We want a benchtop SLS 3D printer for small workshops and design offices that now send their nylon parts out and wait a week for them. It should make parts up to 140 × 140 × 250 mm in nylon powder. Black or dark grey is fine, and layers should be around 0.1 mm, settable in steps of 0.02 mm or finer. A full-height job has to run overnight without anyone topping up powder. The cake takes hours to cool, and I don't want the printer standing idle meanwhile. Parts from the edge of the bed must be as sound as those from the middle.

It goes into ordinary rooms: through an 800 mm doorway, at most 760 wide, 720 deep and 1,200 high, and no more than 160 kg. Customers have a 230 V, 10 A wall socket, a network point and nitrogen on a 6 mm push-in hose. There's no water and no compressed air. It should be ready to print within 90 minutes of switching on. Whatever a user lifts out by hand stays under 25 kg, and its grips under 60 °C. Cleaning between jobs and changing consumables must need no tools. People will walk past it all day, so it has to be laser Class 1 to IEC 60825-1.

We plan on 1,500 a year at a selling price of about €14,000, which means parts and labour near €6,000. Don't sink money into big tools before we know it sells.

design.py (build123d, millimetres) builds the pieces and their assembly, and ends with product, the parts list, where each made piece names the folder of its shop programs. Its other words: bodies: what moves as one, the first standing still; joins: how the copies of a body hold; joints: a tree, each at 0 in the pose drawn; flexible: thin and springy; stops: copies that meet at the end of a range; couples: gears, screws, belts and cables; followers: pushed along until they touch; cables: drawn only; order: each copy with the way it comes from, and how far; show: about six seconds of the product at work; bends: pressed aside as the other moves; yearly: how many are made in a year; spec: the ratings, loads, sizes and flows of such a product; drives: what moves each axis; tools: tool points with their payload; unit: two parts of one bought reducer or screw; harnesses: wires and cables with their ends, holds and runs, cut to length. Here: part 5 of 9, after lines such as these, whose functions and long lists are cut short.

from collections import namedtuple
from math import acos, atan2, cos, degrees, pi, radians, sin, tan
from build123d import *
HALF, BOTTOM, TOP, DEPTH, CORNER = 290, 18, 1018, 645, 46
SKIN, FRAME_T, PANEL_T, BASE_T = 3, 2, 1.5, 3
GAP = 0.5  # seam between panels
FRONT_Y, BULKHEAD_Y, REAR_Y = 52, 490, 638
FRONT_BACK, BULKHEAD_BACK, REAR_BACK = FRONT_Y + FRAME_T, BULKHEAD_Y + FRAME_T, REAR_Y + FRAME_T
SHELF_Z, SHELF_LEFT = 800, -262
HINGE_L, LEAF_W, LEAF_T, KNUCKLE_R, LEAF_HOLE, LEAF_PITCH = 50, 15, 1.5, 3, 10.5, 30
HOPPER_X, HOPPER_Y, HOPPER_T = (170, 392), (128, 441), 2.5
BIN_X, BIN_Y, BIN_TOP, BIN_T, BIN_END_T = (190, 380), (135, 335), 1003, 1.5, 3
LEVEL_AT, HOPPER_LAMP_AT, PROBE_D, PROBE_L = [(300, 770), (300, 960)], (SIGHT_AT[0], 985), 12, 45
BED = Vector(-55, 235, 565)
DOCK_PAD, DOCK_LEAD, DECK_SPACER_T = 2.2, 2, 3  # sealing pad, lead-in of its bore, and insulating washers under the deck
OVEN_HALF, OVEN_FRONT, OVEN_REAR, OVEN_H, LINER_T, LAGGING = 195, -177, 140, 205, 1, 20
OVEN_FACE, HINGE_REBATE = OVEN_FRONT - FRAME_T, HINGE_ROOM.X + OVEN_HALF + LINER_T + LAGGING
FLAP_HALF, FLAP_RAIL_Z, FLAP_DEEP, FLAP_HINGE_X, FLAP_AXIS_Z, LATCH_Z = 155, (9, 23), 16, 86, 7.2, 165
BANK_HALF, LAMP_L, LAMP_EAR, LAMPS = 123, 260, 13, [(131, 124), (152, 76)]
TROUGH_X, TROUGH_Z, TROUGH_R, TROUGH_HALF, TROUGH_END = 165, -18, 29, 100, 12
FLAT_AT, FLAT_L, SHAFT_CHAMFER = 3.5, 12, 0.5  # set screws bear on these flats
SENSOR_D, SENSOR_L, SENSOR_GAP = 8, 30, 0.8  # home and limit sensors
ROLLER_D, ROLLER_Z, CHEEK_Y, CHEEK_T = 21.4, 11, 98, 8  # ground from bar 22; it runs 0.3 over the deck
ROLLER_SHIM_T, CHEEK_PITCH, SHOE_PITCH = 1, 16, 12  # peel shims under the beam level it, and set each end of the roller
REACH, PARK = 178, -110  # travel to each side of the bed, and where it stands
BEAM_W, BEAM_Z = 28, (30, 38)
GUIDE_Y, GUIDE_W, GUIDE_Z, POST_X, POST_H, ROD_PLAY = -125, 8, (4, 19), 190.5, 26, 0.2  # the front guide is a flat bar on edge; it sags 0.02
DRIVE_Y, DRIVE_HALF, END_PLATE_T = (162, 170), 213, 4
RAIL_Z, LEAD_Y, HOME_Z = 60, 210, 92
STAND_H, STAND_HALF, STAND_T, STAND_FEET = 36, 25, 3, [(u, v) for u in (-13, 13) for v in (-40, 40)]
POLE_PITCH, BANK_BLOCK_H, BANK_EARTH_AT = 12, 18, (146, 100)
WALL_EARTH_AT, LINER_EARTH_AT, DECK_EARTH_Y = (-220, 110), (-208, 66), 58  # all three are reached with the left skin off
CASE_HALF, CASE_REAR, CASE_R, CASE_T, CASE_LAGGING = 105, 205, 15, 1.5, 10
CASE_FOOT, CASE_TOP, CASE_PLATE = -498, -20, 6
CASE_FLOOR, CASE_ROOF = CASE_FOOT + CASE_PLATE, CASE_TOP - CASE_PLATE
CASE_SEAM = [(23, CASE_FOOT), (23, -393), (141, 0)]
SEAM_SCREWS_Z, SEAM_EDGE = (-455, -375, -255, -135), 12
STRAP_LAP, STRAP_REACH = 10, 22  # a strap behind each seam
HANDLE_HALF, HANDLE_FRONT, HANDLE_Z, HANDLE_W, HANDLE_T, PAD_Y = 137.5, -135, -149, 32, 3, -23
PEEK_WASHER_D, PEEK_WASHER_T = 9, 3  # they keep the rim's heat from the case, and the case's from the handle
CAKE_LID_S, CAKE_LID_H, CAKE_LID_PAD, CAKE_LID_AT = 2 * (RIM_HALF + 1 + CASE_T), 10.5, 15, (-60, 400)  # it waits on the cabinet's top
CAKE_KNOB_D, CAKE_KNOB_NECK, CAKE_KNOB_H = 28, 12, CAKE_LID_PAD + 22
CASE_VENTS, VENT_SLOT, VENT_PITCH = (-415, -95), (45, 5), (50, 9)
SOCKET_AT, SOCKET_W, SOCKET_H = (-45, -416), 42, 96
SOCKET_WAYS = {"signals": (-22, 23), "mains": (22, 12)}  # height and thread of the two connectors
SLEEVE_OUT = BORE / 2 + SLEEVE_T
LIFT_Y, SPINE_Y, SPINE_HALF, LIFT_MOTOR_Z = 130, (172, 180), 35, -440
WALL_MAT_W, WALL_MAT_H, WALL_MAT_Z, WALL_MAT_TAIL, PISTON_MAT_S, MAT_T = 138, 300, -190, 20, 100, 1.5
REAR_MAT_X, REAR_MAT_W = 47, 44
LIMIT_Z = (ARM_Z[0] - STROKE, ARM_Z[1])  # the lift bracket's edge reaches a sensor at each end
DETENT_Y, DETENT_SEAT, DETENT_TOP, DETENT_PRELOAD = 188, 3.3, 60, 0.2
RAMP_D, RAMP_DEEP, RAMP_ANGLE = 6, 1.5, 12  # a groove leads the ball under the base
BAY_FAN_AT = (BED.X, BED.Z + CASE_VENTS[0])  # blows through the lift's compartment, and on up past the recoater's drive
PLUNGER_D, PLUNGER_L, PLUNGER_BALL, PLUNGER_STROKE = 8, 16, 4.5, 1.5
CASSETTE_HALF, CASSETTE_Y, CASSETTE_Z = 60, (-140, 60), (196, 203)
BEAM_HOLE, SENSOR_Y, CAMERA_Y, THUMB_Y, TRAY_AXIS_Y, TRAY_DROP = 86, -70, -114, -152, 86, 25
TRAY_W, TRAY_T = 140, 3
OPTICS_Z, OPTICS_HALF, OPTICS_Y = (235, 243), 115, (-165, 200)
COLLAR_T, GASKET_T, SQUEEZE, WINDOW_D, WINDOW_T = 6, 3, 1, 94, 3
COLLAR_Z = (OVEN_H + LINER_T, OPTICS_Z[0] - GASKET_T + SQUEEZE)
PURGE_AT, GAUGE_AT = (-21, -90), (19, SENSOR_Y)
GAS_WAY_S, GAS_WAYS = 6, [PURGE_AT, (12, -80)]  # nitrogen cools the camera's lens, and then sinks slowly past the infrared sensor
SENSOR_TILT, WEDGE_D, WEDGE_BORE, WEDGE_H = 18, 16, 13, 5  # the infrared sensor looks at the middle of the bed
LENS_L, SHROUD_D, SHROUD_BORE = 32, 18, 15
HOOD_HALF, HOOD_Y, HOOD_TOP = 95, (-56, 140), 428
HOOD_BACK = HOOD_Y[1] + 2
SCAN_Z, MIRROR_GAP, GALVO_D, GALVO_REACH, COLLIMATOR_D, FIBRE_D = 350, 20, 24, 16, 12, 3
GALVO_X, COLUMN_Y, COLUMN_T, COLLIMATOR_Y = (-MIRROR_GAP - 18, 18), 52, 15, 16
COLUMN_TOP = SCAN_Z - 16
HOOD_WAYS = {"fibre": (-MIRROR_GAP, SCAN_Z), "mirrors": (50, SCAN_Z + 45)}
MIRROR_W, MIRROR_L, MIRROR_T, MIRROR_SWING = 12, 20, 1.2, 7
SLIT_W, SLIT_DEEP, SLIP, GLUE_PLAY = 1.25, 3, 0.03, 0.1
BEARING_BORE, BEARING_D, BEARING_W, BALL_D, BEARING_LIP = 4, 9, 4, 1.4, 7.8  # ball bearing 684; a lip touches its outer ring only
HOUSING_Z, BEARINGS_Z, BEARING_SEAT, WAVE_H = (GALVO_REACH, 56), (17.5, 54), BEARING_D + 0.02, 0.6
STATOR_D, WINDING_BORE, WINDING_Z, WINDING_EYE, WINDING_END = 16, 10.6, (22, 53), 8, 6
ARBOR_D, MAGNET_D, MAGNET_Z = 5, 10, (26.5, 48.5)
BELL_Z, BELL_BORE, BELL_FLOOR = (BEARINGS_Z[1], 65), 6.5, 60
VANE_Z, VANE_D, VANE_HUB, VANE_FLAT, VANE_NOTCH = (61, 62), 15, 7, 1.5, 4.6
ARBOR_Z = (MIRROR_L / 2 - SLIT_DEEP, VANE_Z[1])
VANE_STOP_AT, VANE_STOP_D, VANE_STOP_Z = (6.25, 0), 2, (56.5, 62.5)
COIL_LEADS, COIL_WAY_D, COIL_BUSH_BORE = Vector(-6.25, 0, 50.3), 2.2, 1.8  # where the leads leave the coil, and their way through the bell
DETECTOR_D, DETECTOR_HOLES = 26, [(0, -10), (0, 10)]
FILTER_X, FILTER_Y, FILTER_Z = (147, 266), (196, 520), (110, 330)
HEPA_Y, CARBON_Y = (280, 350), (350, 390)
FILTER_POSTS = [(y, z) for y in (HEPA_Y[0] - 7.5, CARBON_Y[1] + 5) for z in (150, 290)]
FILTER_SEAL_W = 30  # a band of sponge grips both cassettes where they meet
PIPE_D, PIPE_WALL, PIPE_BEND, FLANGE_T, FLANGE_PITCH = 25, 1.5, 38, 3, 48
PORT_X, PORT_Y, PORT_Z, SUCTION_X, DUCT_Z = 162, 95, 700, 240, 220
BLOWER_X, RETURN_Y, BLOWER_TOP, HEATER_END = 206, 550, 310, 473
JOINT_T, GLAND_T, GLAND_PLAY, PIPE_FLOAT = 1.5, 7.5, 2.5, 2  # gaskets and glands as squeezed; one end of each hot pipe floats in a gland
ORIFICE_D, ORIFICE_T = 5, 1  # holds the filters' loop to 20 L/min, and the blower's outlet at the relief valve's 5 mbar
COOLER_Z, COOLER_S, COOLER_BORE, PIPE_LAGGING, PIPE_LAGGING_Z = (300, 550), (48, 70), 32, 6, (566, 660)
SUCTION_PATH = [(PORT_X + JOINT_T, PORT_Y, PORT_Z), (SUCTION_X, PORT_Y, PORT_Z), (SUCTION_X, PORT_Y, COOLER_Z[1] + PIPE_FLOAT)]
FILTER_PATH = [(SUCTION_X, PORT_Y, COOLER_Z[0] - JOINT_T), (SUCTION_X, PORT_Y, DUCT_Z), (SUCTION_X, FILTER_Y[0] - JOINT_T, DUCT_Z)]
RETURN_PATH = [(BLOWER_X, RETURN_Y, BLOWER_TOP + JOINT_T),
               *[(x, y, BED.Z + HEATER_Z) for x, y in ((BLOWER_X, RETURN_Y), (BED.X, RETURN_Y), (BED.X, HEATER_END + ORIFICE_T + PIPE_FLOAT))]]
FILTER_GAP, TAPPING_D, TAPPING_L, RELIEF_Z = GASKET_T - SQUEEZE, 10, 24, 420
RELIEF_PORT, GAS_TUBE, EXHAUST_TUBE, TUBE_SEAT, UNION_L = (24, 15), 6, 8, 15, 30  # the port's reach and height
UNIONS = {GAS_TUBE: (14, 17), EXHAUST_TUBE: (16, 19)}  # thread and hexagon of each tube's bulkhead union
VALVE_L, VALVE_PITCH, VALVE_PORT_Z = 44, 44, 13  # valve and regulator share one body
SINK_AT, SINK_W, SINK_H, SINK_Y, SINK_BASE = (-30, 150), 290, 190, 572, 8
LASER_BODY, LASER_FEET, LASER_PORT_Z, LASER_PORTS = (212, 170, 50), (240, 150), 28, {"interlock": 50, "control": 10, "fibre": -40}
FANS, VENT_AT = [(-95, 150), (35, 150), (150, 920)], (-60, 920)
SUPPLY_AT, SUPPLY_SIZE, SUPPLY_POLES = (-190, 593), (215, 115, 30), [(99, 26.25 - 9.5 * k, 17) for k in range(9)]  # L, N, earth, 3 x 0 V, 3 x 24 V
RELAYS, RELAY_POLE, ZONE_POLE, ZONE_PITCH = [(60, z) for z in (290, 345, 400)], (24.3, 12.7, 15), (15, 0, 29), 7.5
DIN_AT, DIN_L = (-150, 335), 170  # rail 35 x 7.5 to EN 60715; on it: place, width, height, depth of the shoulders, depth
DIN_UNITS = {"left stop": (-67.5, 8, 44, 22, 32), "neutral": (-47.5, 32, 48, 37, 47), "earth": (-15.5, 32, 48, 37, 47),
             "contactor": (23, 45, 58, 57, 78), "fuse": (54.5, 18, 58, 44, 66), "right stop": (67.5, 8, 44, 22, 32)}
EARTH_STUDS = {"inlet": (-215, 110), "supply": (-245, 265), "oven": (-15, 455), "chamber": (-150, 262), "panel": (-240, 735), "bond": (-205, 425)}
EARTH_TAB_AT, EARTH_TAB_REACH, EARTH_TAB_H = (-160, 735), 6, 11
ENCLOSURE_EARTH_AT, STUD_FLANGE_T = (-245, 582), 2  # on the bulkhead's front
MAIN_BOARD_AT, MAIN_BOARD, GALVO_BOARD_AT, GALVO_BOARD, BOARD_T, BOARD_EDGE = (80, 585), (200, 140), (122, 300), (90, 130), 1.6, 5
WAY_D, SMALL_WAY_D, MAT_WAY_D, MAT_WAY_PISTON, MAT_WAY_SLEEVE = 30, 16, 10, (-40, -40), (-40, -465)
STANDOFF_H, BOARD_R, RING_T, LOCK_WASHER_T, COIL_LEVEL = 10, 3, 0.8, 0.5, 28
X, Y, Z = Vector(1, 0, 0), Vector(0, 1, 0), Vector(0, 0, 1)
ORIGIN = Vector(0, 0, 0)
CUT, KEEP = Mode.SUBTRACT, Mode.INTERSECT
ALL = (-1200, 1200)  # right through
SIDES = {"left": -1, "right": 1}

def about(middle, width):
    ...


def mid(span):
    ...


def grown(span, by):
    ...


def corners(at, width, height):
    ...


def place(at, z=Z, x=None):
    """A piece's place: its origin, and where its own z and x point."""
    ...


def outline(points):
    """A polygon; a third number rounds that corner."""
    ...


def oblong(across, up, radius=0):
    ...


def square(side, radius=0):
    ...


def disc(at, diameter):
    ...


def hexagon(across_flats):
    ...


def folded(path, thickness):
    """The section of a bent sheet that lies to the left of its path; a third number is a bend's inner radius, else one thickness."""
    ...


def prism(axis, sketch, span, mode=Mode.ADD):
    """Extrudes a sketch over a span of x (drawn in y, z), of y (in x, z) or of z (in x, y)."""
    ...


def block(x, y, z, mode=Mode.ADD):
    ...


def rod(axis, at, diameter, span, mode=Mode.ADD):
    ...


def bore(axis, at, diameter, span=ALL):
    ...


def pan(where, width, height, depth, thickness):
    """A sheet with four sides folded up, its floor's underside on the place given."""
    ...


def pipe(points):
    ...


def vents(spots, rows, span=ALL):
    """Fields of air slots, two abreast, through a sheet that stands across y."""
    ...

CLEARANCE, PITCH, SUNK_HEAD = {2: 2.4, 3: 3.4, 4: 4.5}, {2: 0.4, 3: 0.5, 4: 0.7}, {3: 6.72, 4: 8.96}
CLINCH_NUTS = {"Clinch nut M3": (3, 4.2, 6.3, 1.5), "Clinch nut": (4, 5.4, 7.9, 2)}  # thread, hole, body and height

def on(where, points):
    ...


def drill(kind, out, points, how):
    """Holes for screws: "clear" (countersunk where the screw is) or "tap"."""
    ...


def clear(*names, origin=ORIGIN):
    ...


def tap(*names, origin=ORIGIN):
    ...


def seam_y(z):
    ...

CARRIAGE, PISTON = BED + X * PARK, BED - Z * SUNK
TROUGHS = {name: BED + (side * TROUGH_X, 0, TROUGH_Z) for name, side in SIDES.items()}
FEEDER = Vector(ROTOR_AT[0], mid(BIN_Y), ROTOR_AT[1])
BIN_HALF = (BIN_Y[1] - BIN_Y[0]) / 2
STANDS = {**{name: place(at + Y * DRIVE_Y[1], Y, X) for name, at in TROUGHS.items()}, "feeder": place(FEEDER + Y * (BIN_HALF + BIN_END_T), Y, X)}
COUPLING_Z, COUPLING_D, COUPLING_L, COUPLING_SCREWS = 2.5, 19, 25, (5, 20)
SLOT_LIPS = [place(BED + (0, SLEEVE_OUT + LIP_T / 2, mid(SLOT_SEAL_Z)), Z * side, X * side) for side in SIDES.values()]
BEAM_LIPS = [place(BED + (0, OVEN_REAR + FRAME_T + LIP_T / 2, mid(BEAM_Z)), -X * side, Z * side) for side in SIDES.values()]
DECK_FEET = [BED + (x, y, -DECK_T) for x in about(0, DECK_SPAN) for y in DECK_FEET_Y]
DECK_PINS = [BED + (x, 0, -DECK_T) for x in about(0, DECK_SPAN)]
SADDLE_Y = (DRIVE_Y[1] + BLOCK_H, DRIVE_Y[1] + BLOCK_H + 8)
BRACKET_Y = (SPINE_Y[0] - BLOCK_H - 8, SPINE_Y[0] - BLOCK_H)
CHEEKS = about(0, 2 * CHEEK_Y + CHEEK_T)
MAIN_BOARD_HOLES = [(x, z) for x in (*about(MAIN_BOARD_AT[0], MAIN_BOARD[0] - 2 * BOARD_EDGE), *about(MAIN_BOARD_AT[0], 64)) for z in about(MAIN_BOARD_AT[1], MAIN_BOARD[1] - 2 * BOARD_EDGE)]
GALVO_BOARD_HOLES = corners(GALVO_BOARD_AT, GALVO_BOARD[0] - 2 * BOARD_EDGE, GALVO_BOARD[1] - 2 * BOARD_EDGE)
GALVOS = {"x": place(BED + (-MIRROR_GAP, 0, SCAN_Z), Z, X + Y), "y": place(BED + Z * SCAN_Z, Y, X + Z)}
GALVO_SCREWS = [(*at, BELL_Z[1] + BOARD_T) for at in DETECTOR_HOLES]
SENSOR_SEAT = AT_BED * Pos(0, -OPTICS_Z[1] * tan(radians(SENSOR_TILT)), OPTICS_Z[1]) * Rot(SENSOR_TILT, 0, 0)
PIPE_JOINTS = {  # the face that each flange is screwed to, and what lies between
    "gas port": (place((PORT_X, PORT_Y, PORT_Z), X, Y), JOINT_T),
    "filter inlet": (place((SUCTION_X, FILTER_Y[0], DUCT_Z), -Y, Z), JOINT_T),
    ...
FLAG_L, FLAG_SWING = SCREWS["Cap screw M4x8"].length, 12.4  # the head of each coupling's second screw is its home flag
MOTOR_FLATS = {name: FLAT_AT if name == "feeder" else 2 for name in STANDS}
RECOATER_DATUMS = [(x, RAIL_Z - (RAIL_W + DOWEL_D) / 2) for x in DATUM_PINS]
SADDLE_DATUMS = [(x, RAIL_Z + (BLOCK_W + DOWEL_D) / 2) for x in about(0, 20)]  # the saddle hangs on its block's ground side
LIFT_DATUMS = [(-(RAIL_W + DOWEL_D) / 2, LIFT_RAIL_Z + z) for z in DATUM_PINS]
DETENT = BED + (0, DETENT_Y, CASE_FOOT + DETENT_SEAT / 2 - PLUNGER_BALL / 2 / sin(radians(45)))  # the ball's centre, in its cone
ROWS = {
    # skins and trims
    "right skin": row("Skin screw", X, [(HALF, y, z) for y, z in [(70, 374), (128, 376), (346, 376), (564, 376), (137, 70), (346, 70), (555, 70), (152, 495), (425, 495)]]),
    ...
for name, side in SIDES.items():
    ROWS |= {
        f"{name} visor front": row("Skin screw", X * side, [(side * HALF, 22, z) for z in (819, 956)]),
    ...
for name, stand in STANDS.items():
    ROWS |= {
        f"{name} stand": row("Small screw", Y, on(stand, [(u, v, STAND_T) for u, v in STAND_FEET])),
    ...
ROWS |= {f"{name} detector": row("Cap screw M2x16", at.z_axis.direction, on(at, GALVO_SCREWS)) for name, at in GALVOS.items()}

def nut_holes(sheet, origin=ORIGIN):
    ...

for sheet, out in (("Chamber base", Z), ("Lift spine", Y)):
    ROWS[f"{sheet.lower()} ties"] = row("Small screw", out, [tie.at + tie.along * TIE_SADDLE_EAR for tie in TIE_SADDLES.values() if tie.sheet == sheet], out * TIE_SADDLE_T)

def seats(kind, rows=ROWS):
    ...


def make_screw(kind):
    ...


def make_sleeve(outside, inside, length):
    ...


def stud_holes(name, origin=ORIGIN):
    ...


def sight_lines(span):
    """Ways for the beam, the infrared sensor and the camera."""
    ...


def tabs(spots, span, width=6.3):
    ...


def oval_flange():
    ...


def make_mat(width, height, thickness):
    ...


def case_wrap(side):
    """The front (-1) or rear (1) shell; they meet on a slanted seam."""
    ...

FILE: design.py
def make_chamber_rear_shell():
    with BuildPart() as shell:
        case_wrap(1)
        vents([(0, z) for z in CASE_VENTS], 10)
        block(about(0, 2 * RAMP_D), ALL, (CASE_FOOT, CASE_FOOT + 3), CUT)  # clears the detent's ball
        clear("case rear", "left case rear", "right case rear", "left seam", "right seam", origin=BED)
    return shell.part


def make_seam_strap():
    (low, high), (y, knee) = grown((SEAM_SCREWS_Z[0], SEAM_SCREWS_Z[-1]), SEAM_EDGE), CASE_SEAM[1]
    edge = [(y - STRAP_REACH, low, 3), (y + STRAP_REACH, low, 3), (y + STRAP_REACH, knee), (seam_y(high) + STRAP_REACH, high, 3), (seam_y(high) - STRAP_LAP, high, 3),
            (y - STRAP_REACH, low + 3 * SEAM_EDGE)]
    with BuildPart() as strap:
        prism("x", outline(edge), (0, CASE_T))
        nut_holes("Seam strap-1", BED + X * (CASE_T - CASE_HALF))
    return strap.part

def make_chamber_handle():
    foot = CASE_HALF + PEEK_WASHER_T + HANDLE_T
    right = [(HANDLE_HALF, HANDLE_FRONT, 35), (HANDLE_HALF, 58), (foot, 58), (foot, 86)]
    with BuildPart() as handle:
        prism("z", folded([(-p[0], *p[1:]) for p in right[::-1]] + right, HANDLE_T), about(HANDLE_Z, HANDLE_W))
        clear("stays outside", origin=BED)
        nut_holes("Chamber handle", BED)
    return handle.part


def make_handle_pad():
    return make_mat(140, HANDLE_W, 2)


def make_cake_lid():
    """Lies on the chamber's seal and reaches down round its rim, while a hot cake cools outside the printer"""
    with BuildPart() as lid:
        pan(place((0, 0, CAKE_LID_H), -Z, X), CAKE_LID_S, CAKE_LID_S, CAKE_LID_H, CASE_T)
        clear("cake lid", origin=Vector(*CAKE_LID_AT, TOP))
    return lid.part


def make_cake_lid_pad():
    with BuildPart() as pad:
        prism("z", square(CAKE_LID_S - 8), (0, CAKE_LID_PAD))
        bore("z", (0, 0), CAKE_KNOB_NECK + GAP)
    return pad.part


def make_cake_lid_knob():
    """Its neck stands on the lid's sheet, and keeps the heat from the fingers"""
    neck, rim = CAKE_KNOB_NECK / 2, CAKE_KNOB_D / 2
    with BuildPart() as knob:
        revolve(Plane.XZ * outline([(0, 0), (neck, 0), (neck, CAKE_KNOB_H - 14), (rim, CAKE_KNOB_H - 10), (rim, CAKE_KNOB_H, 3), (0, CAKE_KNOB_H)]), Axis.Z)
        bore("z", (0, 0), 4, (0, 10))
    return knob.part


def make_chamber_socket():
    """Two connectors in one recess: M23 x 1 for the low voltage, M12 x 1 to IEC 61076-2-111, coding S, for the mains."""
    with BuildPart() as socket:
        block(about(0, SOCKET_W + 8), (0, 16), about(0, SOCKET_H + 30))
        prism("y", oblong(about(0, SOCKET_W), about(0, SOCKET_H), 4), (0, 13), CUT)
        for z, thread in SOCKET_WAYS.values():
            rod("y", (0, z), thread, (1, 13))
            bore("y", (0, z), thread - 2.5, (0, 11))
            rod("y", (0, z), thread - 6, (2, 11))  # holds the contacts
        for z in about(0, SOCKET_H + 20):
            bore("y", (0, z), 3, (0, 7))
    return socket.part


# ---------------------------------------------------------------- cassette and optics

def collar_flange():
    return oblong(about(0, 150), (THUMB_Y - 10, TRAY_AXIS_Y + 24), 6)


def chimney(play=0):
    wide, narrow, front = BEAM_HOLE / 2 + 6 + play, 31 + play, CAMERA_Y - 22 - play
    right = [(narrow, front, 8), (narrow, -wide, 10), (wide, -wide, 7), (wide, wide, 8)]
    return outline(right + [(-x, y, radius) for x, y, radius in right[::-1]])


def gas_ways(ways=GAS_WAYS):
    """Channels into the camera's pocket and out of it."""
    span = (COLLAR_Z[1] - GAS_WAY_S, OPTICS_Z[1])
    for x, y in ways:
        block(about(x, GAS_WAY_S), (CAMERA_Y, y), span, CUT)
        bore("z", (x, y), GAS_WAY_S, span)


def make_window_collar():
    with BuildPart() as collar:
        prism("z", collar_flange(), (COLLAR_Z[0], COLLAR_Z[0] + COLLAR_T))
        prism("z", chimney(), COLLAR_Z)
        sight_lines(ALL)
        gas_ways()
        bore("z", (0, THUMB_Y), 4)
        tap("collar", "tray hinge", origin=BED)
    return collar.part


def make_collar_gasket():
    """Seals the collar to the optics plate and keeps its heat from it."""
    with BuildPart() as gasket:
        prism("z", chimney(), (COLLAR_Z[1], COLLAR_Z[1] + GASKET_T))
        sight_lines(ALL)
        gas_ways(GAS_WAYS[:1])
    return gasket.part


def make_collar_insulation():
    with BuildPart() as board:
        prism("z", collar_flange(), (0, LAGGING))
        prism("z", chimney(1), ALL, CUT)
        bore("z", (0, THUMB_Y), 11)
        prism("z", oblong(about(0, LEAF_PITCH + 14), (TRAY_AXIS_Y + 4, OVEN_REAR), 5.5), ALL, CUT)
    return board.part


def make_tray_block():
    with BuildPart() as spacer:
        block(about(0, HINGE_L), (TRAY_AXIS_Y + 4, TRAY_AXIS_Y + 18), (CASSETTE_Z[0] + LEAF_T, OVEN_H))
        clear("tray hinge", origin=BED)
    return spacer.part


def make_cassette_tray():
    drop = radians(TRAY_DROP)
    tail = (OVEN_H - CASSETTE_Z[0] + KNUCKLE_R * (1 - cos(drop))) / sin(drop)  # the tails meet the ceiling when the tray hangs
    with BuildPart() as tray:
        prism("z", oblong(about(0, TRAY_W), (THUMB_Y - 10, TRAY_AXIS_Y + tail), 3), (CASSETTE_Z[0] - TRAY_T, CASSETTE_Z[0]))
        block(about(0, HINGE_L + 4), (TRAY_AXIS_Y - KNUCKLE_R - GAP, OVEN_REAR), ALL, CUT)
        sight_lines(ALL)
        bore("z", (0, THUMB_Y), CLEARANCE[4])
        for x in about(0, 80):
            bore("z", (x, SENSOR_Y), 6.3)
        stud_holes("tray", BED)
    return tray.part


def make_cassette_frame():
    top = CASSETTE_Z[1]
    with BuildPart() as frame:
        prism("z", oblong(about(0, 2 * CASSETTE_HALF), CASSETTE_Y, 5), CASSETTE_Z)
        sight_lines(ALL)
        prism("z", square(BEAM_HOLE + 11, 4), (top - 2, top), CUT)
        prism("z", oblong(about(0, 61), about(CAMERA_Y, 43), 4), (top - 2, top), CUT)
        for x in about(0, 80):  # pegs locate it in the tray
            rod("z", (x, SENSOR_Y), 6, (CASSETTE_Z[0] - TRAY_T, CASSETTE_Z[0]))
    return frame.part


def make_cassette_gasket():
    with BuildPart() as gasket:
        prism("z", oblong(about(0, 2 * CASSETTE_HALF), CASSETTE_Y, 5), (CASSETTE_Z[1], CASSETTE_Z[1] + GASKET_T))
        sight_lines(ALL)
    return gasket.part


def make_pane(width, height):
    with BuildPart() as pane:
        prism("z", oblong(about(0, width), about(0, height), 4), (-2, 0))
    return pane.part


def make_laser_window():
    with BuildPart() as window:
        rod("z", (0, 0), WINDOW_D, (-WINDOW_T, 0))
    return window.part


def make_optics_plate():
    with BuildPart() as plate:
        prism("z", oblong(about(0, 2 * OPTICS_HALF), OPTICS_Y, 8), OPTICS_Z)
        bore("z", (0, 0), BEAM_HOLE)
        bore("z", (0, 0), WINDOW_D + 2, (OPTICS_Z[1] - WINDOW_T, OPTICS_Z[1]))
        with Locations(Pos(-BED) * SENSOR_SEAT):
            Cylinder(6, 30, mode=CUT)
        bore("z", (0, CAMERA_Y), SHROUD_D + GLUE_PLAY)
        for at in (PURGE_AT, GAUGE_AT):
            bore("z", at, 5)
        clear("optics plate", "galvo column", origin=BED)
        tap("optics hood", "hood back", "camera", origin=BED)
    return plate.part


def make_optics_hood():
    with BuildPart() as hood:
        prism("x", folded([(HOOD_Y[1], HOOD_TOP), (HOOD_Y[0], HOOD_TOP), (HOOD_Y[0], OPTICS_Z[1])], PANEL_T), about(0, 2 * HOOD_HALF))
    return hood.part


def make_optics_hood_end():
    length = HOOD_Y[1] - HOOD_Y[0]
    with BuildPart() as end:
        prism("y", folded([(HOOD_HALF, HOOD_TOP), (HOOD_HALF, OPTICS_Z[1]), (OPTICS_HALF, OPTICS_Z[1])], PANEL_T), about(0, length))
        clear("optics hood", origin=BED + Y * mid(HOOD_Y))
    return end.part


def make_optics_hood_back():
    """Stays on the plate with the cables when the hood is lifted."""
    with BuildPart() as back:
        prism("x", folded([(HOOD_BACK, HOOD_TOP + 3), (HOOD_BACK, OPTICS_Z[1]), (HOOD_BACK + 22, OPTICS_Z[1])], FRAME_T), about(0, 2 * HOOD_HALF + 10))
        for at in HOOD_WAYS.values():
            bore("y", at, SMALL_WAY_D)
        clear("hood back", origin=BED)
    return back.part


def make_hood_gasket():
    with BuildPart() as gasket:
        prism("y", oblong(about(0, 2 * HOOD_HALF + 10), (OPTICS_Z[1], HOOD_TOP + 3)), (HOOD_BACK - GASKET_T, HOOD_BACK))
        prism("y", oblong(about(0, 2 * HOOD_HALF - 8), (0, HOOD_TOP - 6), 3), ALL, CUT)
    return gasket.part


def make_galvo_column():
    with BuildPart() as column:
        block(GALVO_X, (COLUMN_Y, COLUMN_Y + COLUMN_T), (OPTICS_Z[1], COLUMN_TOP))
        clear("galvo block", origin=BED)
        tap("galvo column", origin=BED)
    return column.part


def make_galvo_block():
    roof, top = SCAN_Z + GALVO_REACH, SCAN_Z + GALVO_REACH + 16
    with BuildPart() as mount:
        block(GALVO_X, (GALVO_REACH, COLUMN_Y), (COLUMN_TOP - 16, top))
        block(GALVO_X, (-16, GALVO_REACH), (roof, top))
        bore("z", (-MIRROR_GAP, 0), GALVO_D, (roof, top))
        bore("y", (0, SCAN_Z), GALVO_D)
        bore("y", (-MIRROR_GAP, SCAN_Z), COLLIMATOR_D)
        for name in ("x galvo", "y galvo", "collimator"):
            at, out = ROWS[name].points[0] - BED, ROWS[name].out
            bore("x", (at.Y, at.Z), 4, (at.X - out.X * 6, at.X + out.X * 20))
        tap("galvo block", origin=BED)
    return mount.part


def galvo_barrel(span):
    with BuildPart(mode=Mode.PRIVATE) as barrel:
        rod("z", (0, 0), GALVO_D - SLIP, span)
        chamfer(barrel.edges().filter_by(GeomType.CIRCLE), SHAFT_CHAMFER)
    add(barrel.part)


def make_galvo_housing():
    """Soft steel: it is also the magnet's return path."""
    with BuildPart() as housing:
        galvo_barrel(HOUSING_Z)
        bore("z", (0, 0), BEARING_LIP)
        bore("z", (0, 0), BEARING_SEAT, (BEARINGS_Z[0], HOUSING_Z[1]))
        bore("z", (0, 0), STATOR_D, (WINDING_Z[0], HOUSING_Z[1]))
        drill("Cap screw M2x16", Z, GALVO_SCREWS, "tap")
    return housing.part


def make_galvo_coil():
    """Self-bonding wire, wound round an eye and pressed to a tube; its long sides lie over the magnet's poles."""
    with BuildPart() as coil:
        rod("z", (0, 0), STATOR_D - GLUE_PLAY, WINDING_Z)
        bore("z", (0, 0), WINDING_BORE)
        prism("y", oblong(about(0, STATOR_D), WINDING_Z, 7.5), ALL, KEEP)
        prism("y", oblong(about(0, WINDING_EYE), grown(WINDING_Z, -WINDING_END), 3), ALL, CUT)
    return coil.part


def make_galvo_shaft():
    with BuildPart() as shaft:
        rod("z", (0, 0), BEARING_BORE, ARBOR_Z)
        chamfer(shaft.edges().filter_by(GeomType.CIRCLE), 0.2)
        rod("z", (0, 0), ARBOR_D, (BEARINGS_Z[0] + BEARING_W, BEARINGS_Z[1]))
        block(about(0, SLIT_W), ALL, (0, MIRROR_L / 2), CUT)
        block((VANE_FLAT, ARBOR_D), ALL, VANE_Z, CUT)
    return shaft.part


def make_galvo_magnet():
    with BuildPart() as magnet:  # its poles look along x
        rod("z", (0, 0), MAGNET_D, MAGNET_Z)
        chamfer(magnet.edges().filter_by(GeomType.CIRCLE), 0.2)
        bore("z", (0, 0), ARBOR_D + GLUE_PLAY)
    return magnet.part


def ball_row(play=0, mode=Mode.ADD):
    with Locations((0, 0, BEARING_W / 2)):
        Torus((BEARING_BORE + BEARING_D) / 4, BALL_D / 2 + play, mode=mode)


def make_bearing_inner_ring():
    with BuildPart() as ring:
        rod("z", (0, 0), 5.6, (0, BEARING_W))
        bore("z", (0, 0), BEARING_BORE)
        ball_row(0.02, CUT)
    return ring.part


def make_bearing_outer_ring():
    with BuildPart() as ring:
        rod("z", (0, 0), BEARING_D, (0, BEARING_W))
        chamfer(ring.edges().filter_by(GeomType.CIRCLE), 0.15)
        bore("z", (0, 0), 5.7)
        for face in (0, BEARING_W):  # the shields lie back
            bore("z", (0, 0), 7.4, about(face, 0.6))
        ball_row()
    return ring.part


def make_wave_washer():
    """At its working height, 0.4 under its free one: it preloads both bearings through the shaft."""
    sheet = 0.1
    rise = (WAVE_H - sheet) / 2
    rims = [Edge.make_spline([(d / 2 * cos(radians(a)), d / 2 * sin(radians(a)), rise + rise * cos(radians(3 * a))) for a in range(0, 360, 10)], periodic=True) for d in (7.2, 8.8)]
    with BuildPart() as washer:
        extrude(Face.make_surface_from_curves(*rims), sheet, dir=Z)
    return washer.part


def make_galvo_end_bell():
    """Carries the rear bearing; its cup is the detector's dark room."""
    with BuildPart() as bell:
        galvo_barrel((HOUSING_Z[1], BELL_Z[1]))
        rod("z", (0, 0), STATOR_D - SLIP, BELL_Z)
        bore("z", (0, 0), BELL_BORE)
        bore("z", (0, 0), BEARING_SEAT, (BELL_Z[0], BEARINGS_Z[1] + BEARING_W + WAVE_H))
        bore("z", (0, 0), STATOR_D, (BELL_FLOOR, BELL_Z[1]))
        bore("z", VANE_STOP_AT, VANE_STOP_D, VANE_STOP_Z)
        bore("z", (COIL_LEADS.X, 0), COIL_WAY_D)
        drill("Cap screw M2x16", Z, GALVO_SCREWS, "clear")
    return bell.part


def make_detector_vane():
    """A polished half disc throws the lamp's light on one cell more than on the other; its notch meets the stop pin at 12 degrees each way."""
    with BuildPart() as vane:
        rod("z", (0, 0), VANE_D, VANE_Z)
        block((-VANE_D, 0), ALL, ALL, CUT)
        rod("z", (0, 0), VANE_HUB, VANE_Z)
        block((VANE_STOP_AT[0] - 0.75 * VANE_STOP_D, VANE_D), about(0, VANE_NOTCH), ALL, CUT)
        prism("z", disc((0, 0), BEARING_BORE + GLUE_PLAY) & oblong((-VANE_D, VANE_FLAT + GLUE_PLAY / 2), ALL), ALL, CUT)
    return vane.part


def make_detector_board():
    with BuildPart() as board:
        rod("z", (0, 0), DETECTOR_D, (0, BOARD_T))
        for at in DETECTOR_HOLES:
            bore("z", at, 2.2)
    return board.part


def make_galvo_mirror():
    with BuildPart() as plate:
        prism("x", oblong(about(0, MIRROR_W), about(0, MIRROR_L), 3), about(0, MIRROR_T))
    return plate.part


def make_collimator():
    with BuildPart() as collimator:
        rod("y", (0, 0), COLLIMATOR_D - SLIP, (0, 50))
        rod("y", (0, 0), COLLIMATOR_D + 1.5, (COLUMN_Y - COLLIMATOR_Y, 50))  # this shoulder sets the focus
        rod("y", (0, 0), 6, (50, 65))
    return collimator.part


def make_infrared_sensor():
    with BuildPart() as sensor:
        rod("z", (0, 0), 12, (-16, 0))
        prism("z", hexagon(14), (0, 14))
    return sensor.part


def make_camera():
    with BuildPart() as camera:
        block(about(0, 52), about(0, 32), (0, 2))
        block(about(0, 32), about(0, 32), (2, 16))
        rod("z", (0, 0), 14, (-LENS_L, 0))  # the lens reaches down far enough to see the whole bed
        for x in about(0, 44):
            bore("z", (x, 0), CLEARANCE[3])
    return camera.part


def make_lens_shroud():
    """Takes the collar's heat before it reaches the lens, and leads it up into the cool optics plate."""
    return make_sleeve(SHROUD_D, SHROUD_BORE, LENS_L)


def make_sensor_wedge():
    with BuildPart() as wedge:
        rod("z", (0, 0), WEDGE_D, (-WEDGE_H, WEDGE_H))
        bore("z", (0, 0), WEDGE_BORE)
        split(bisect_by=Plane.XY.rotated((-SENSOR_TILT, 0, 0)))
    return wedge.part


def make_purge_fitting():
    with BuildPart() as fitting:  # push-in 6
        rod("z", (0, 0), 5, (-4, 0))
        prism("z", hexagon(12), (0, 4))
        rod("z", (0, 0), 11.8, (4, 19))
        bore("z", (0, 0), 2.5)
        bore("z", (0, 0), 6.1, (2, 19))
    return fitting.part


def make_pressure_sensor():
    with BuildPart() as sensor:
        rod("z", (0, 0), 5, (-5, 0))
        prism("z", hexagon(13), (0, 5))
        rod("z", (0, 0), 12.5, (5, 28))
        bore("z", (0, 0), 2, (-5, 4))
    return sensor.part


# ---------------------------------------------------------------- gas circuit and electrics

def make_filter_box():
    """The slits at its folded corners are closed with silicone"""
    with BuildPart() as box:
        pan(place((FILTER_X[0], mid(FILTER_Y), mid(FILTER_Z)), X, Y), FILTER_Y[1] - FILTER_Y[0], FILTER_Z[1] - FILTER_Z[0], FILTER_X[1] - FILTER_X[0], PANEL_T)
        bore("y", (SUCTION_X, DUCT_Z), PIPE_D - 2 * PIPE_WALL, (0, mid(FILTER_Y)))
        bore("y", (BLOWER_X, DUCT_Z), 60, (mid(FILTER_Y), DEPTH))
        nut_holes("Filter box")
        clear("filter box", "blower")
    return box.part


def make_clinch_nut(kind):
    d, shank, body, height = CLINCH_NUTS[kind]
    with BuildPart() as nut:
        rod("z", (0, 0), shank, (-0.9, 0))
        rod("z", (0, 0), body, (0, height))
        bore("z", (0, 0), d)
    return nut.part


def make_filter_gasket():
    with BuildPart() as gasket:
        prism("x", oblong(grown(FILTER_Y, 0.5), grown(FILTER_Z, 3), 2), (-GASKET_T, 0))
        prism("x", oblong(grown(FILTER_Y, -8), grown(FILTER_Z, -8), 2), ALL, CUT)
        block((-GASKET_T, 0), (HEPA_Y[0] + 2, CARBON_Y[1] - 2), FILTER_Z)
    return gasket.part


def make_filter_cover():
    with BuildPart() as cover:
        prism("x", oblong(grown(FILTER_Y, 1), grown(FILTER_Z, 4), 4), (0, FRAME_T))
        for at in FILTER_POSTS:
            bore("x", at, CLEARANCE[4])
    return cover.part


def make_filter(span):
    across, up = (FILTER_X[0] + PANEL_T + FILTER_GAP, FILTER_X[1]), grown(FILTER_Z, -PANEL_T - FILTER_GAP)
    with BuildPart() as cassette:
        prism("y", oblong(across, up, 3), span)
        for face in span:
            prism("y", oblong(grown(across, -8), grown(up, -8)), about(face, 4), CUT)
    return cassette.part


def make_filter_floor_seal():
    return make_mat(FILTER_Z[1] - FILTER_Z[0] - 2 * PANEL_T, FILTER_SEAL_W, GASKET_T)


def make_filter_wall_seal():
    return make_mat(FILTER_X[1] - FILTER_X[0] - PANEL_T - GASKET_T, FILTER_SEAL_W, GASKET_T)


def make_relief_valve():
    reach, level = RELIEF_PORT
    with BuildPart() as valve:
        rod("z", (0, 0), PROBE_D, (-9, 0))
        prism("z", hexagon(17), (0, 6))
        rod("z", (0, 0), 16, (6, 24))
        rod("y", (0, level), 14, (0, reach))
        bore("z", (0, 0), 7, (-9, 8))  # up to its poppet
        bore("y", (0, level), EXHAUST_TUBE - 2, (0, reach))
        bore("y", (0, level), EXHAUST_TUBE + 0.1, (reach - TUBE_SEAT, reach))  # push-in 8
    return valve.part


def make_suction_pipe():
    with BuildPart() as tube:
        pipe(SUCTION_PATH)
    return tube.part


def make_filter_pipe():
    with BuildPart() as tube:
        pipe(FILTER_PATH)
    return tube.part


def make_return_pipe():
    with BuildPart() as tube:
        pipe(RETURN_PATH)
        bore("x", (RETURN_Y, RELIEF_Z), TAPPING_D, (BLOWER_X, HALF))
    return tube.part


def make_weld_socket():
    with BuildPart() as socket:
        rod("z", (0, 0), 18, (0, TAPPING_L))
        bore("z", (0, 0), PROBE_D)
        bore("x", (0, 0), PIPE_D)
    return socket.part


def cooler_section():
    (wide, deep), wall = COOLER_S, 2
    with BuildSketch(mode=Mode.PRIVATE) as section:
        Circle(COOLER_BORE / 2 + wall)
        Rectangle(wide, 2 * wall)
        with GridLocations((wide - wall) / 6, 1, 7, 1):
            Rectangle(wall, deep)
        with GridLocations(1, FLANGE_PITCH, 1, 2):
            Circle(4)
        Circle(COOLER_BORE / 2, mode=CUT)
        with PolarLocations(COOLER_BORE / 2 - 4.5, 10):
            Rectangle(11, 1.5)
    return section.sketch


def make_gas_cooler():
    """Finned inside and out, it brings the oven's gas down to about 55 C ahead of the filters."""
    with BuildPart() as cooler:
        prism("z", cooler_section(), COOLER_Z)
        tap("cooler inlet", "cooler outlet", origin=Vector(SUCTION_X, PORT_Y))
    return cooler.part


def oval_plate(thickness, hole):
    with BuildPart() as plate:
        prism("z", oval_flange(), (0, thickness))
        bore("z", (0, 0), hole)
        for x in about(0, FLANGE_PITCH):
            bore("z", (x, 0), CLEARANCE[4])
    return plate.part


def make_pipe_flange():
    return oval_plate(FLANGE_T, PIPE_D + 0.2)


def make_pipe_gasket():
    return oval_plate(JOINT_T + SQUEEZE / 2, PIPE_D - 2 * PIPE_WALL)


def make_gland_plate():
    return oval_plate(FLANGE_T, PIPE_D + GLAND_PLAY)


def make_pipe_gland():
    return oval_plate(GLAND_T + SQUEEZE / 2, PIPE_D - SQUEEZE)


def make_orifice_plate():
    return oval_plate(ORIFICE_T, ORIFICE_D)


def make_blower():
    outlet, top = RETURN_Y - FILTER_Y[1], BLOWER_TOP - DUCT_Z
    with BuildPart() as blower:
        rod("y", (0, 0), 116, (0, 52))
        rod("y", (0, 0), 56, (52, 80))
        rod("z", (0, outlet), 36, (0, top))
        prism("z", Pos(0, outlet) * oval_flange(), (top - 6, top))
        bore("y", (0, 0), 60, (0, 47))
        bore("z", (0, outlet), 30, (0, top))
        for x in about(0, FLANGE_PITCH):
            bore("z", (x, outlet), 4, (top - 6, top))
        for at in corners((0, 0), 66, 66):
            bore("y", at, 4, (0, 9))
    return blower.part


def sink_section():
    fins, pitch, high = 22, 12, 30
    with BuildSketch(mode=Mode.PRIVATE) as section:
        Rectangle(SINK_W, SINK_BASE, align=(Align.CENTER, Align.MIN))
        with Locations((0, SINK_BASE)):
            with GridLocations(pitch, 1, fins, 1):
                Polygon((-1.75, 0), (1.75, 0), (1.25, high), (-1.25, high), align=None)
    return section.sketch


def make_heat_sink():
    with BuildPart() as sink:
        prism("z", sink_section(), about(0, SINK_H))
        clear("sink", origin=Vector(SINK_AT[0], SINK_Y, SINK_AT[1]))
        tap("laser", origin=Vector(SINK_AT[0], SINK_Y, SINK_AT[1]))
    return sink.part


def make_laser_module():
    length, width, height = LASER_BODY
    with BuildPart() as laser:
        prism("z", oblong(about(0, LASER_FEET[0] + 14), about(0, width), 5), (0, 7))
        prism("z", oblong(about(0, length), about(0, width), 5), (7, height))
        block(about(0, 10), (width / 2 - 9, width / 2), about(LASER_PORT_Z, 10), CUT)  # power socket
        for y in (LASER_PORTS["interlock"], LASER_PORTS["control"]):
            block((length / 2 - 6, length / 2), about(y, 10.2), about(LASER_PORT_Z, 7.2), CUT)
        rod("x", (LASER_PORTS["fibre"], LASER_PORT_Z), 8, (length / 2, length / 2 + 4))
        for at in corners((0, 0), *LASER_FEET):
            bore("z", at, CLEARANCE[4])
    return laser.part


def make_fan():
    with BuildPart() as fan:
        prism("z", square(120, 6), (0, 25))
        bore("z", (0, 0), 115.6)
        rod("z", (0, 0), 42, (0, 23))
        block(about(0, 118), about(0, 5), (0, 3))
        block(about(0, 5), about(0, 118), (0, 3))
        with PolarLocations(37, 7):
            with Locations((0, 0, 14)):
                Box(37, 24, 1.5, rotation=(35, 0, 0))
        for x in about(0, 8):
            block(about(x, 0.5), (60, 67), about(18, 2.8))
        for at in corners((0, 0), 105, 105):
            bore("z", at, 4)
    return fan.part


def make_power_supply():
    (length, width, height), (x, _, seat) = SUPPLY_SIZE, SUPPLY_POLES[0]
    with BuildPart() as supply:
        block((-length / 2, x - 8.5), about(0, width), (0, height))
        block(about(0, length), about(0, width), (0, 1.5))
        block((x - 8.5, x + 6.5), about(SUPPLY_POLES[4][1], 87), (0, seat + 8))
        for _, y, _ in SUPPLY_POLES:
            block(about(x, 17), about(y, 8), (seat, height), CUT)
            rod("z", (x, y), 6.6, (seat, seat + 2.5))
        bore("z", (38 - length / 2, 0), 60, (height - 1, height))  # its fan
        for at in corners((0, 0), 150, 50):
            bore("z", at, 4, (0, 4))
    return supply.part


def make_solid_state_relay():
    with BuildPart() as relay:
        block(about(0, 60), about(0, 45), (0, 23))
        for x in about(0, 47.6):
            block(about(x, 13), about(0, 11), (3, 23), CUT)
            bore("z", (x, 0), CLEARANCE[4])
        for x, y in corners((0, 0), 2 * RELAY_POLE[0], 2 * RELAY_POLE[1]):
            block(about(x, 12), about(y, 11), (RELAY_POLE[2], 23), CUT)
            rod("z", (x, y), 7, (RELAY_POLE[2], RELAY_POLE[2] + 2.8))
    return relay.part


def make_lamp_relay():
    """Four channels on one line terminal: each lamp has a duty of its own."""
    reach, _, level = ZONE_POLE
    with BuildPart() as relay:
        block(about(0, 60), about(0, 45), (0, 23))
        for side in SIDES.values():
            block(about(side * 23.8, 13), about(0, 11), (3, 23), CUT)
            bore("z", (side * 23.8, 0), CLEARANCE[4])
            block((side * (reach - 10), side * reach), about(0, 5 * ZONE_PITCH), (23, level + 7))
            for k in range(-2, 3):
                bore("x", (k * ZONE_PITCH, level), 4, about(side * reach, 16))
    return relay.part


def make_din_rail():
    with BuildPart() as rail:
        prism("x", folded([(-17.5, 6.5), (-13.5, 6.5, 0.4), (-13.5, 0, 0.4), (13.5, 0, 0.4), (13.5, 6.5, 0.4), (17.5, 6.5)], 1), about(0, DIN_L))
        for x in about(0, DIN_L - 14):
            bore("z", (x, 0), CLEARANCE[4])
    return rail.part


def make_din_unit(name, poles=0):
    """A unit that grips the rail's flanges, with a row of wire entries in each shoulder."""
    _, width, height, shoulder, depth = DIN_UNITS[name]
    with BuildPart() as unit:
        block(about(0, width), about(0, height), (2, shoulder))
        block(about(0, width), about(0, 34), (shoulder, depth))
        block(ALL, about(0, 32), (0, 7.5), CUT)
        block(ALL, about(0, 35.1), (6.45, 7.5), CUT)
        for k in range(poles):
            for end in about(0, height):
                bore("y", ((k + 0.5) * width / poles - width / 2, shoulder - 12), 4, about(end, 16))
            if name == "contactor" and k:
                bore("y", ((k + 0.5) * width / poles - width / 2, COIL_LEVEL), 4, about(-height / 2, 16))
    return unit.part


def make_earth_stud():
    with BuildPart() as stud:
        rod("z", (0, 0), 9, (0, STUD_FLANGE_T))
        rod("z", (0, 0), 4, (STUD_FLANGE_T, 11))
    return stud.part


def make_earth_tab():
    with BuildPart() as tab:  # blade 6.3 x 0.8
        block((-4, EARTH_TAB_REACH), about(0, 6.3), (0, RING_T))
        tabs([(EARTH_TAB_REACH, 0)], (0, EARTH_TAB_H))
        bore("z", (0, 0), 3.2)
    return tab.part


def make_grommet(hole, sheet, cable=None):
    inner, seat = cable / 2 if cable else 0.39 * hole, hole / 2
    with BuildPart() as grommet:
        revolve(Plane.XZ * outline([(inner, 2, 0.5), (seat + 2.5, 2, 0.8), (seat + 2.5, 0), (seat, 0), (seat, -sheet), (seat + 1, -sheet), (seat, -sheet - 2), (inner, -sheet - 2, 0.5)]), Axis.Z)
    return grommet.part


def valve_body():
    block(about(0, VALVE_PITCH + 12), about(0, 24), (0, 2))
    block(about(0, 26), about(0, VALVE_L), (2, 24))
    for x in about(0, VALVE_PITCH):
        bore("z", (x, 0), CLEARANCE[4])
    for side in SIDES.values():  # push-in 6
        bore("y", (0, VALVE_PORT_Z), GAS_TUBE + 0.1, (side * 6, side * VALVE_L))


def make_gas_valve():
    with BuildPart() as valve:
        valve_body()
        prism("z", square(28, 5), (24, 60))
    return valve.part


def make_gas_regulator():
    with BuildPart() as regulator:
        valve_body()
        revolve(Plane.XZ * outline([(0, 24), (15, 24), (15, 32), (10, 38), (10, 52), (12, 52), (12, 68, 2), (0, 68)]), Axis.Z)  # bonnet and sealed cap
    return regulator.part


def make_bulkhead_union(tube):
    thread, across_flats = UNIONS[tube]
    with BuildPart() as fitting:  # push-in 6 or 8
        prism("z", hexagon(across_flats), (0, 3.5))
        rod("z", (0, 0), thread, (-UNION_L, 0))
        bore("z", (0, 0), tube - 1.5)
        bore("z", (0, 0), tube + 0.1, (-12, 3.5))
        bore("z", (0, 0), tube + 0.1, (-UNION_L, TUBE_SEAT - UNION_L))
    return fitting.part

def make_panel_socket(width, height, depth, mouth, poles=(), jack=None):
    """A flanged socket or breaker behind the rear frame; its nose stands in the cut-out, and its back has tabs or a second jack."""
    with BuildPart() as socket:
        block(about(0, width), about(0, height), (-depth, FRAME_T + 1))
        prism("z", oblong(about(0, 52), about(0, height + 4), 4), (-6, 0))
        block(about(0, width - 4), about(0, height - 4), (FRAME_T + 1 - mouth, FRAME_T + 1), CUT)
        tabs(poles, (-depth - 9, -depth))
        if jack:
            block(about(0, jack[0]), about(0, jack[1]), (-depth, 13 - depth), CUT)
        for x in about(0, 42):
            bore("z", (x, 0), 3)
    return socket.part


def circuit_board(size, middle, holes):
    prism("z", oblong(about(0, size[0]), about(0, size[1]), BOARD_R), (0, BOARD_T))
    for u, v in holes:
        bore("z", (u - middle[0], v - middle[1]), 3.2)


def make_main_board():
    with BuildPart() as board:
        circuit_board(MAIN_BOARD, MAIN_BOARD_AT, MAIN_BOARD_HOLES)
    return board.part


def make_galvo_board():
    with BuildPart() as board:
        circuit_board(GALVO_BOARD, GALVO_BOARD_AT, GALVO_BOARD_HOLES)
    return board.part


# ---------------------------------------------------------------- assembly

STAY_L = -CASE_HALF - HANDLE_FRONT - HANDLE_T - PEEK_WASHER_T
LATCH = BED + (0, OVEN_FACE, LATCH_Z)
THUMB = BED + (0, THUMB_Y, CASSETTE_Z[0] - TRAY_T)
SUPPLY = place((SUPPLY_AT[0], BULKHEAD_BACK, SUPPLY_AT[1]), Y, -Z)
EARTH_TAB = place((EARTH_TAB_AT[0], REAR_BACK, EARTH_TAB_AT[1]), -Y, X)
LASER = place((SINK_AT[0], SINK_Y, SINK_AT[1]), -Y, X)


def on_bulkhead(at):
    return place((at[0], BULKHEAD_BACK, at[1]), Y, X)


def on_din_rail(name):
    return on_bulkhead((DIN_AT[0] + DIN_UNITS[name][0], DIN_AT[1]))


def on_rear_frame(at):
    return place((at[0], REAR_Y, at[1]), Y, X)


def each(piece, places):
    return [at * piece for at in places]


def screws(kind):
    return each(make_screw(kind), seats(kind))


def in_galvos(*spots):
    return [at * Pos(spot) for at in GALVOS.values() for spot in spots or [ORIGIN]]


def noses(barrels):
    return [place(b.seat + b.way * b.reach, b.way) for b in barrels]


def nut_pairs(barrels):
    return [place(at, way, X if b.way.X == 0 else Y) for b in barrels for at, way in ((b.seat, b.way), (b.seat - b.way * b.wall, -b.way))]


motor_places = {
    **{name: place(stand.position + Y * STAND_H, -Y, X if name == "feeder" else -Z) for name, stand in STANDS.items()},
    "recoater": place(BED + (DRIVE_HALF + END_PLATE_T, LEAD_Y, RAIL_Z), -X, Y),
    "lift": Pos(BED + (0, LIFT_Y, LIFT_MOTOR_Z)),
}
flipper_cases = [motor_places[name] * Rot(0, 0, 90 - 90 * side) for name, side in SIDES.items()]  # their leads look inward
fan_places = [*[place((x, REAR_BACK, z), -Y, X if z < BED.Z else -X) for x, z in FANS], place((BAY_FAN_AT[0], BULKHEAD_Y, BAY_FAN_AT[1]), -Y, -Z)]
bush_places = [
    *[place(at + Y * side * (TROUGH_HALF + TROUGH_END), Y * side) for at in TROUGHS.values() for side in (-1, 1)],
    *[place(CARRIAGE + (0, side * CHEEK_Y, ROLLER_Z), -Y * side) for side in (-1, 1)],
    *[place(FEEDER + Y * side * (BIN_HALF + BIN_END_T), Y * side) for side in (-1, 1)],
    place(BED + (-DRIVE_HALF - END_PLATE_T, LEAD_Y, RAIL_Z), -X),
    place(BED + (0, LIFT_Y, CASE_ROOF), -Z),
]
# Barrel sensors: the face that the front nut bears on, the way they look, the wall between their nuts, and how far they stand out
Barrel = namedtuple("Barrel", "seat way wall reach")
home_sensors = {
    **{name: Barrel(on(stand, [(0, STAND_HALF, COUPLING_Z + COUPLING_SCREWS[1])])[0], Z, STAND_T, STAND_HALF - MOTOR_FLATS[name] - FLAG_SWING - SENSOR_GAP) for name, stand in STANDS.items()},
    "recoater": Barrel(BED + (DRIVE_HALF, mid(SADDLE_Y), HOME_Z), -X, END_PLATE_T, DRIVE_HALF - REACH - 18 - 2),  # the guide post stops the carriage first
    **{name: Barrel(BED + (SPINE_HALF, mid(BRACKET_Y), z), -X, FRAME_T, SPINE_HALF - 18 - SENSOR_GAP) for name, z in zip(("bottom", "top"), LIMIT_Z)},
}
bin_probes = [Barrel(Vector(x, BIN_Y[1], z), -Y, BIN_END_T, 12) for x, z in (*LEVEL_AT, HOPPER_LAMP_AT)]
PLUNGER_NOSE = DETENT + Z * (PLUNGER_BALL / 2 - PLUNGER_STROKE + DETENT_PRELOAD)
plunger = Barrel(Vector(DETENT.X, DETENT.Y, DETENT_TOP), Z, BASE_T, PLUNGER_NOSE.Z - DETENT_TOP)
datum_places = [*[place(BED + (x, DRIVE_Y[1] + 3, z), -Y) for x, z in RECOATER_DATUMS], *[place(BED + (x, SPINE_Y[0] - 3, z), Y) for x, z in LIFT_DATUMS],
                *[place(CARRIAGE + (x, SADDLE_Y[0] - 4, z), Y) for x, z in SADDLE_DATUMS]]
flange_places = [face * Pos(0, 0, gap) for face, gap in PIPE_JOINTS.values()]
gasket_places = [at * Rot(180, 0, 0) for at in flange_places]
TAPPING = place((BLOWER_X, RETURN_Y, RELIEF_Z), X, -Z)
filter_seal_places = [place((mid((FILTER_X[0] + PANEL_T + GASKET_T, FILTER_X[1])), HEPA_Y[1], z), up, X) for z, up in zip(grown(FILTER_Z, -PANEL_T), (Z, -Z))]
standoff_places = [*[place((x, BULKHEAD_Y, z), Y) for x, z in MAIN_BOARD_HOLES], *[Pos(x, y, SHELF_Z - BASE_T) for x, y in GALVO_BOARD_HOLES]]
lug_places = [place(p - ROWS[name].out * HOPPER_T, ROWS[name].out, Y if p.Y < mid(HOPPER_Y) else -Y) for name in ("hopper side", "hopper slope") for p in ROWS[name].points]
wall_mat_places = [place(BED + out * SLEEVE_OUT + Z * WALL_MAT_Z, out, Z.cross(out)) for out in (-X, -Y, X)]
rear_mat_places = [place(BED + (x, SLEEVE_OUT, WALL_MAT_Z), Y, -X) for x in about(0, 2 * REAR_MAT_X)]
pad_places = [place(BED + (x, y, HANDLE_Z), out, Z.cross(out)) for x, y, out in ((-HANDLE_HALF, PAD_Y, -X), (0, HANDLE_FRONT, -Y), (HANDLE_HALF, PAD_Y, X))]
handle_washer_places = [place(p - ROWS[name].out * CASE_T, -ROWS[name].out) for name in ("stays inside", "left handle", "right handle") for p in ROWS[name].points]
hood_grommet_places = {name: place(BED + (x, HOOD_BACK, z), -Y) for name, (x, z) in HOOD_WAYS.items()}
coupling_places = [stand * Pos(0, 0, COUPLING_Z) for stand in STANDS.values()]
trough_places = [Pos(at) for at in TROUGHS.values()]
lip_places = SLOT_LIPS + BEAM_LIPS
deck_washer_places = [place(at, -Z) for at in (*DECK_FEET, *DECK_PINS, *[foot - Z * (DECK_SPACER_T + FRAME_T) for foot in DECK_FEET])]
shim_places = [place(CARRIAGE + (0, y, BEAM_Z[0] - ROLLER_SHIM_T), Z, along) for y, along in zip((*CHEEKS, GUIDE_Y), (X, X, Y))]

# Earth studs by their feet, and the faces on which their ring terminals lie, each under a toothed washer and a nut
frame_studs = {**{name: on_bulkhead(at) for name, at in EARTH_STUDS.items()}, "enclosure": place((ENCLOSURE_EARTH_AT[0], BULKHEAD_Y, ENCLOSURE_EARTH_AT[1]), -Y, X)}
oven_studs = {"wall": place(BED + (WALL_EARTH_AT[0], OVEN_REAR + FRAME_T, WALL_EARTH_AT[1]), Y, Z), "liner": Pos(BED + (*LINER_EARTH_AT, LINER_T)),
              **{f"{name} bank": place(BED + (side * BANK_EARTH_AT[0], BANK_HALF + PANEL_T, BANK_EARTH_AT[1]), Y, X) for name, side in SIDES.items()}}
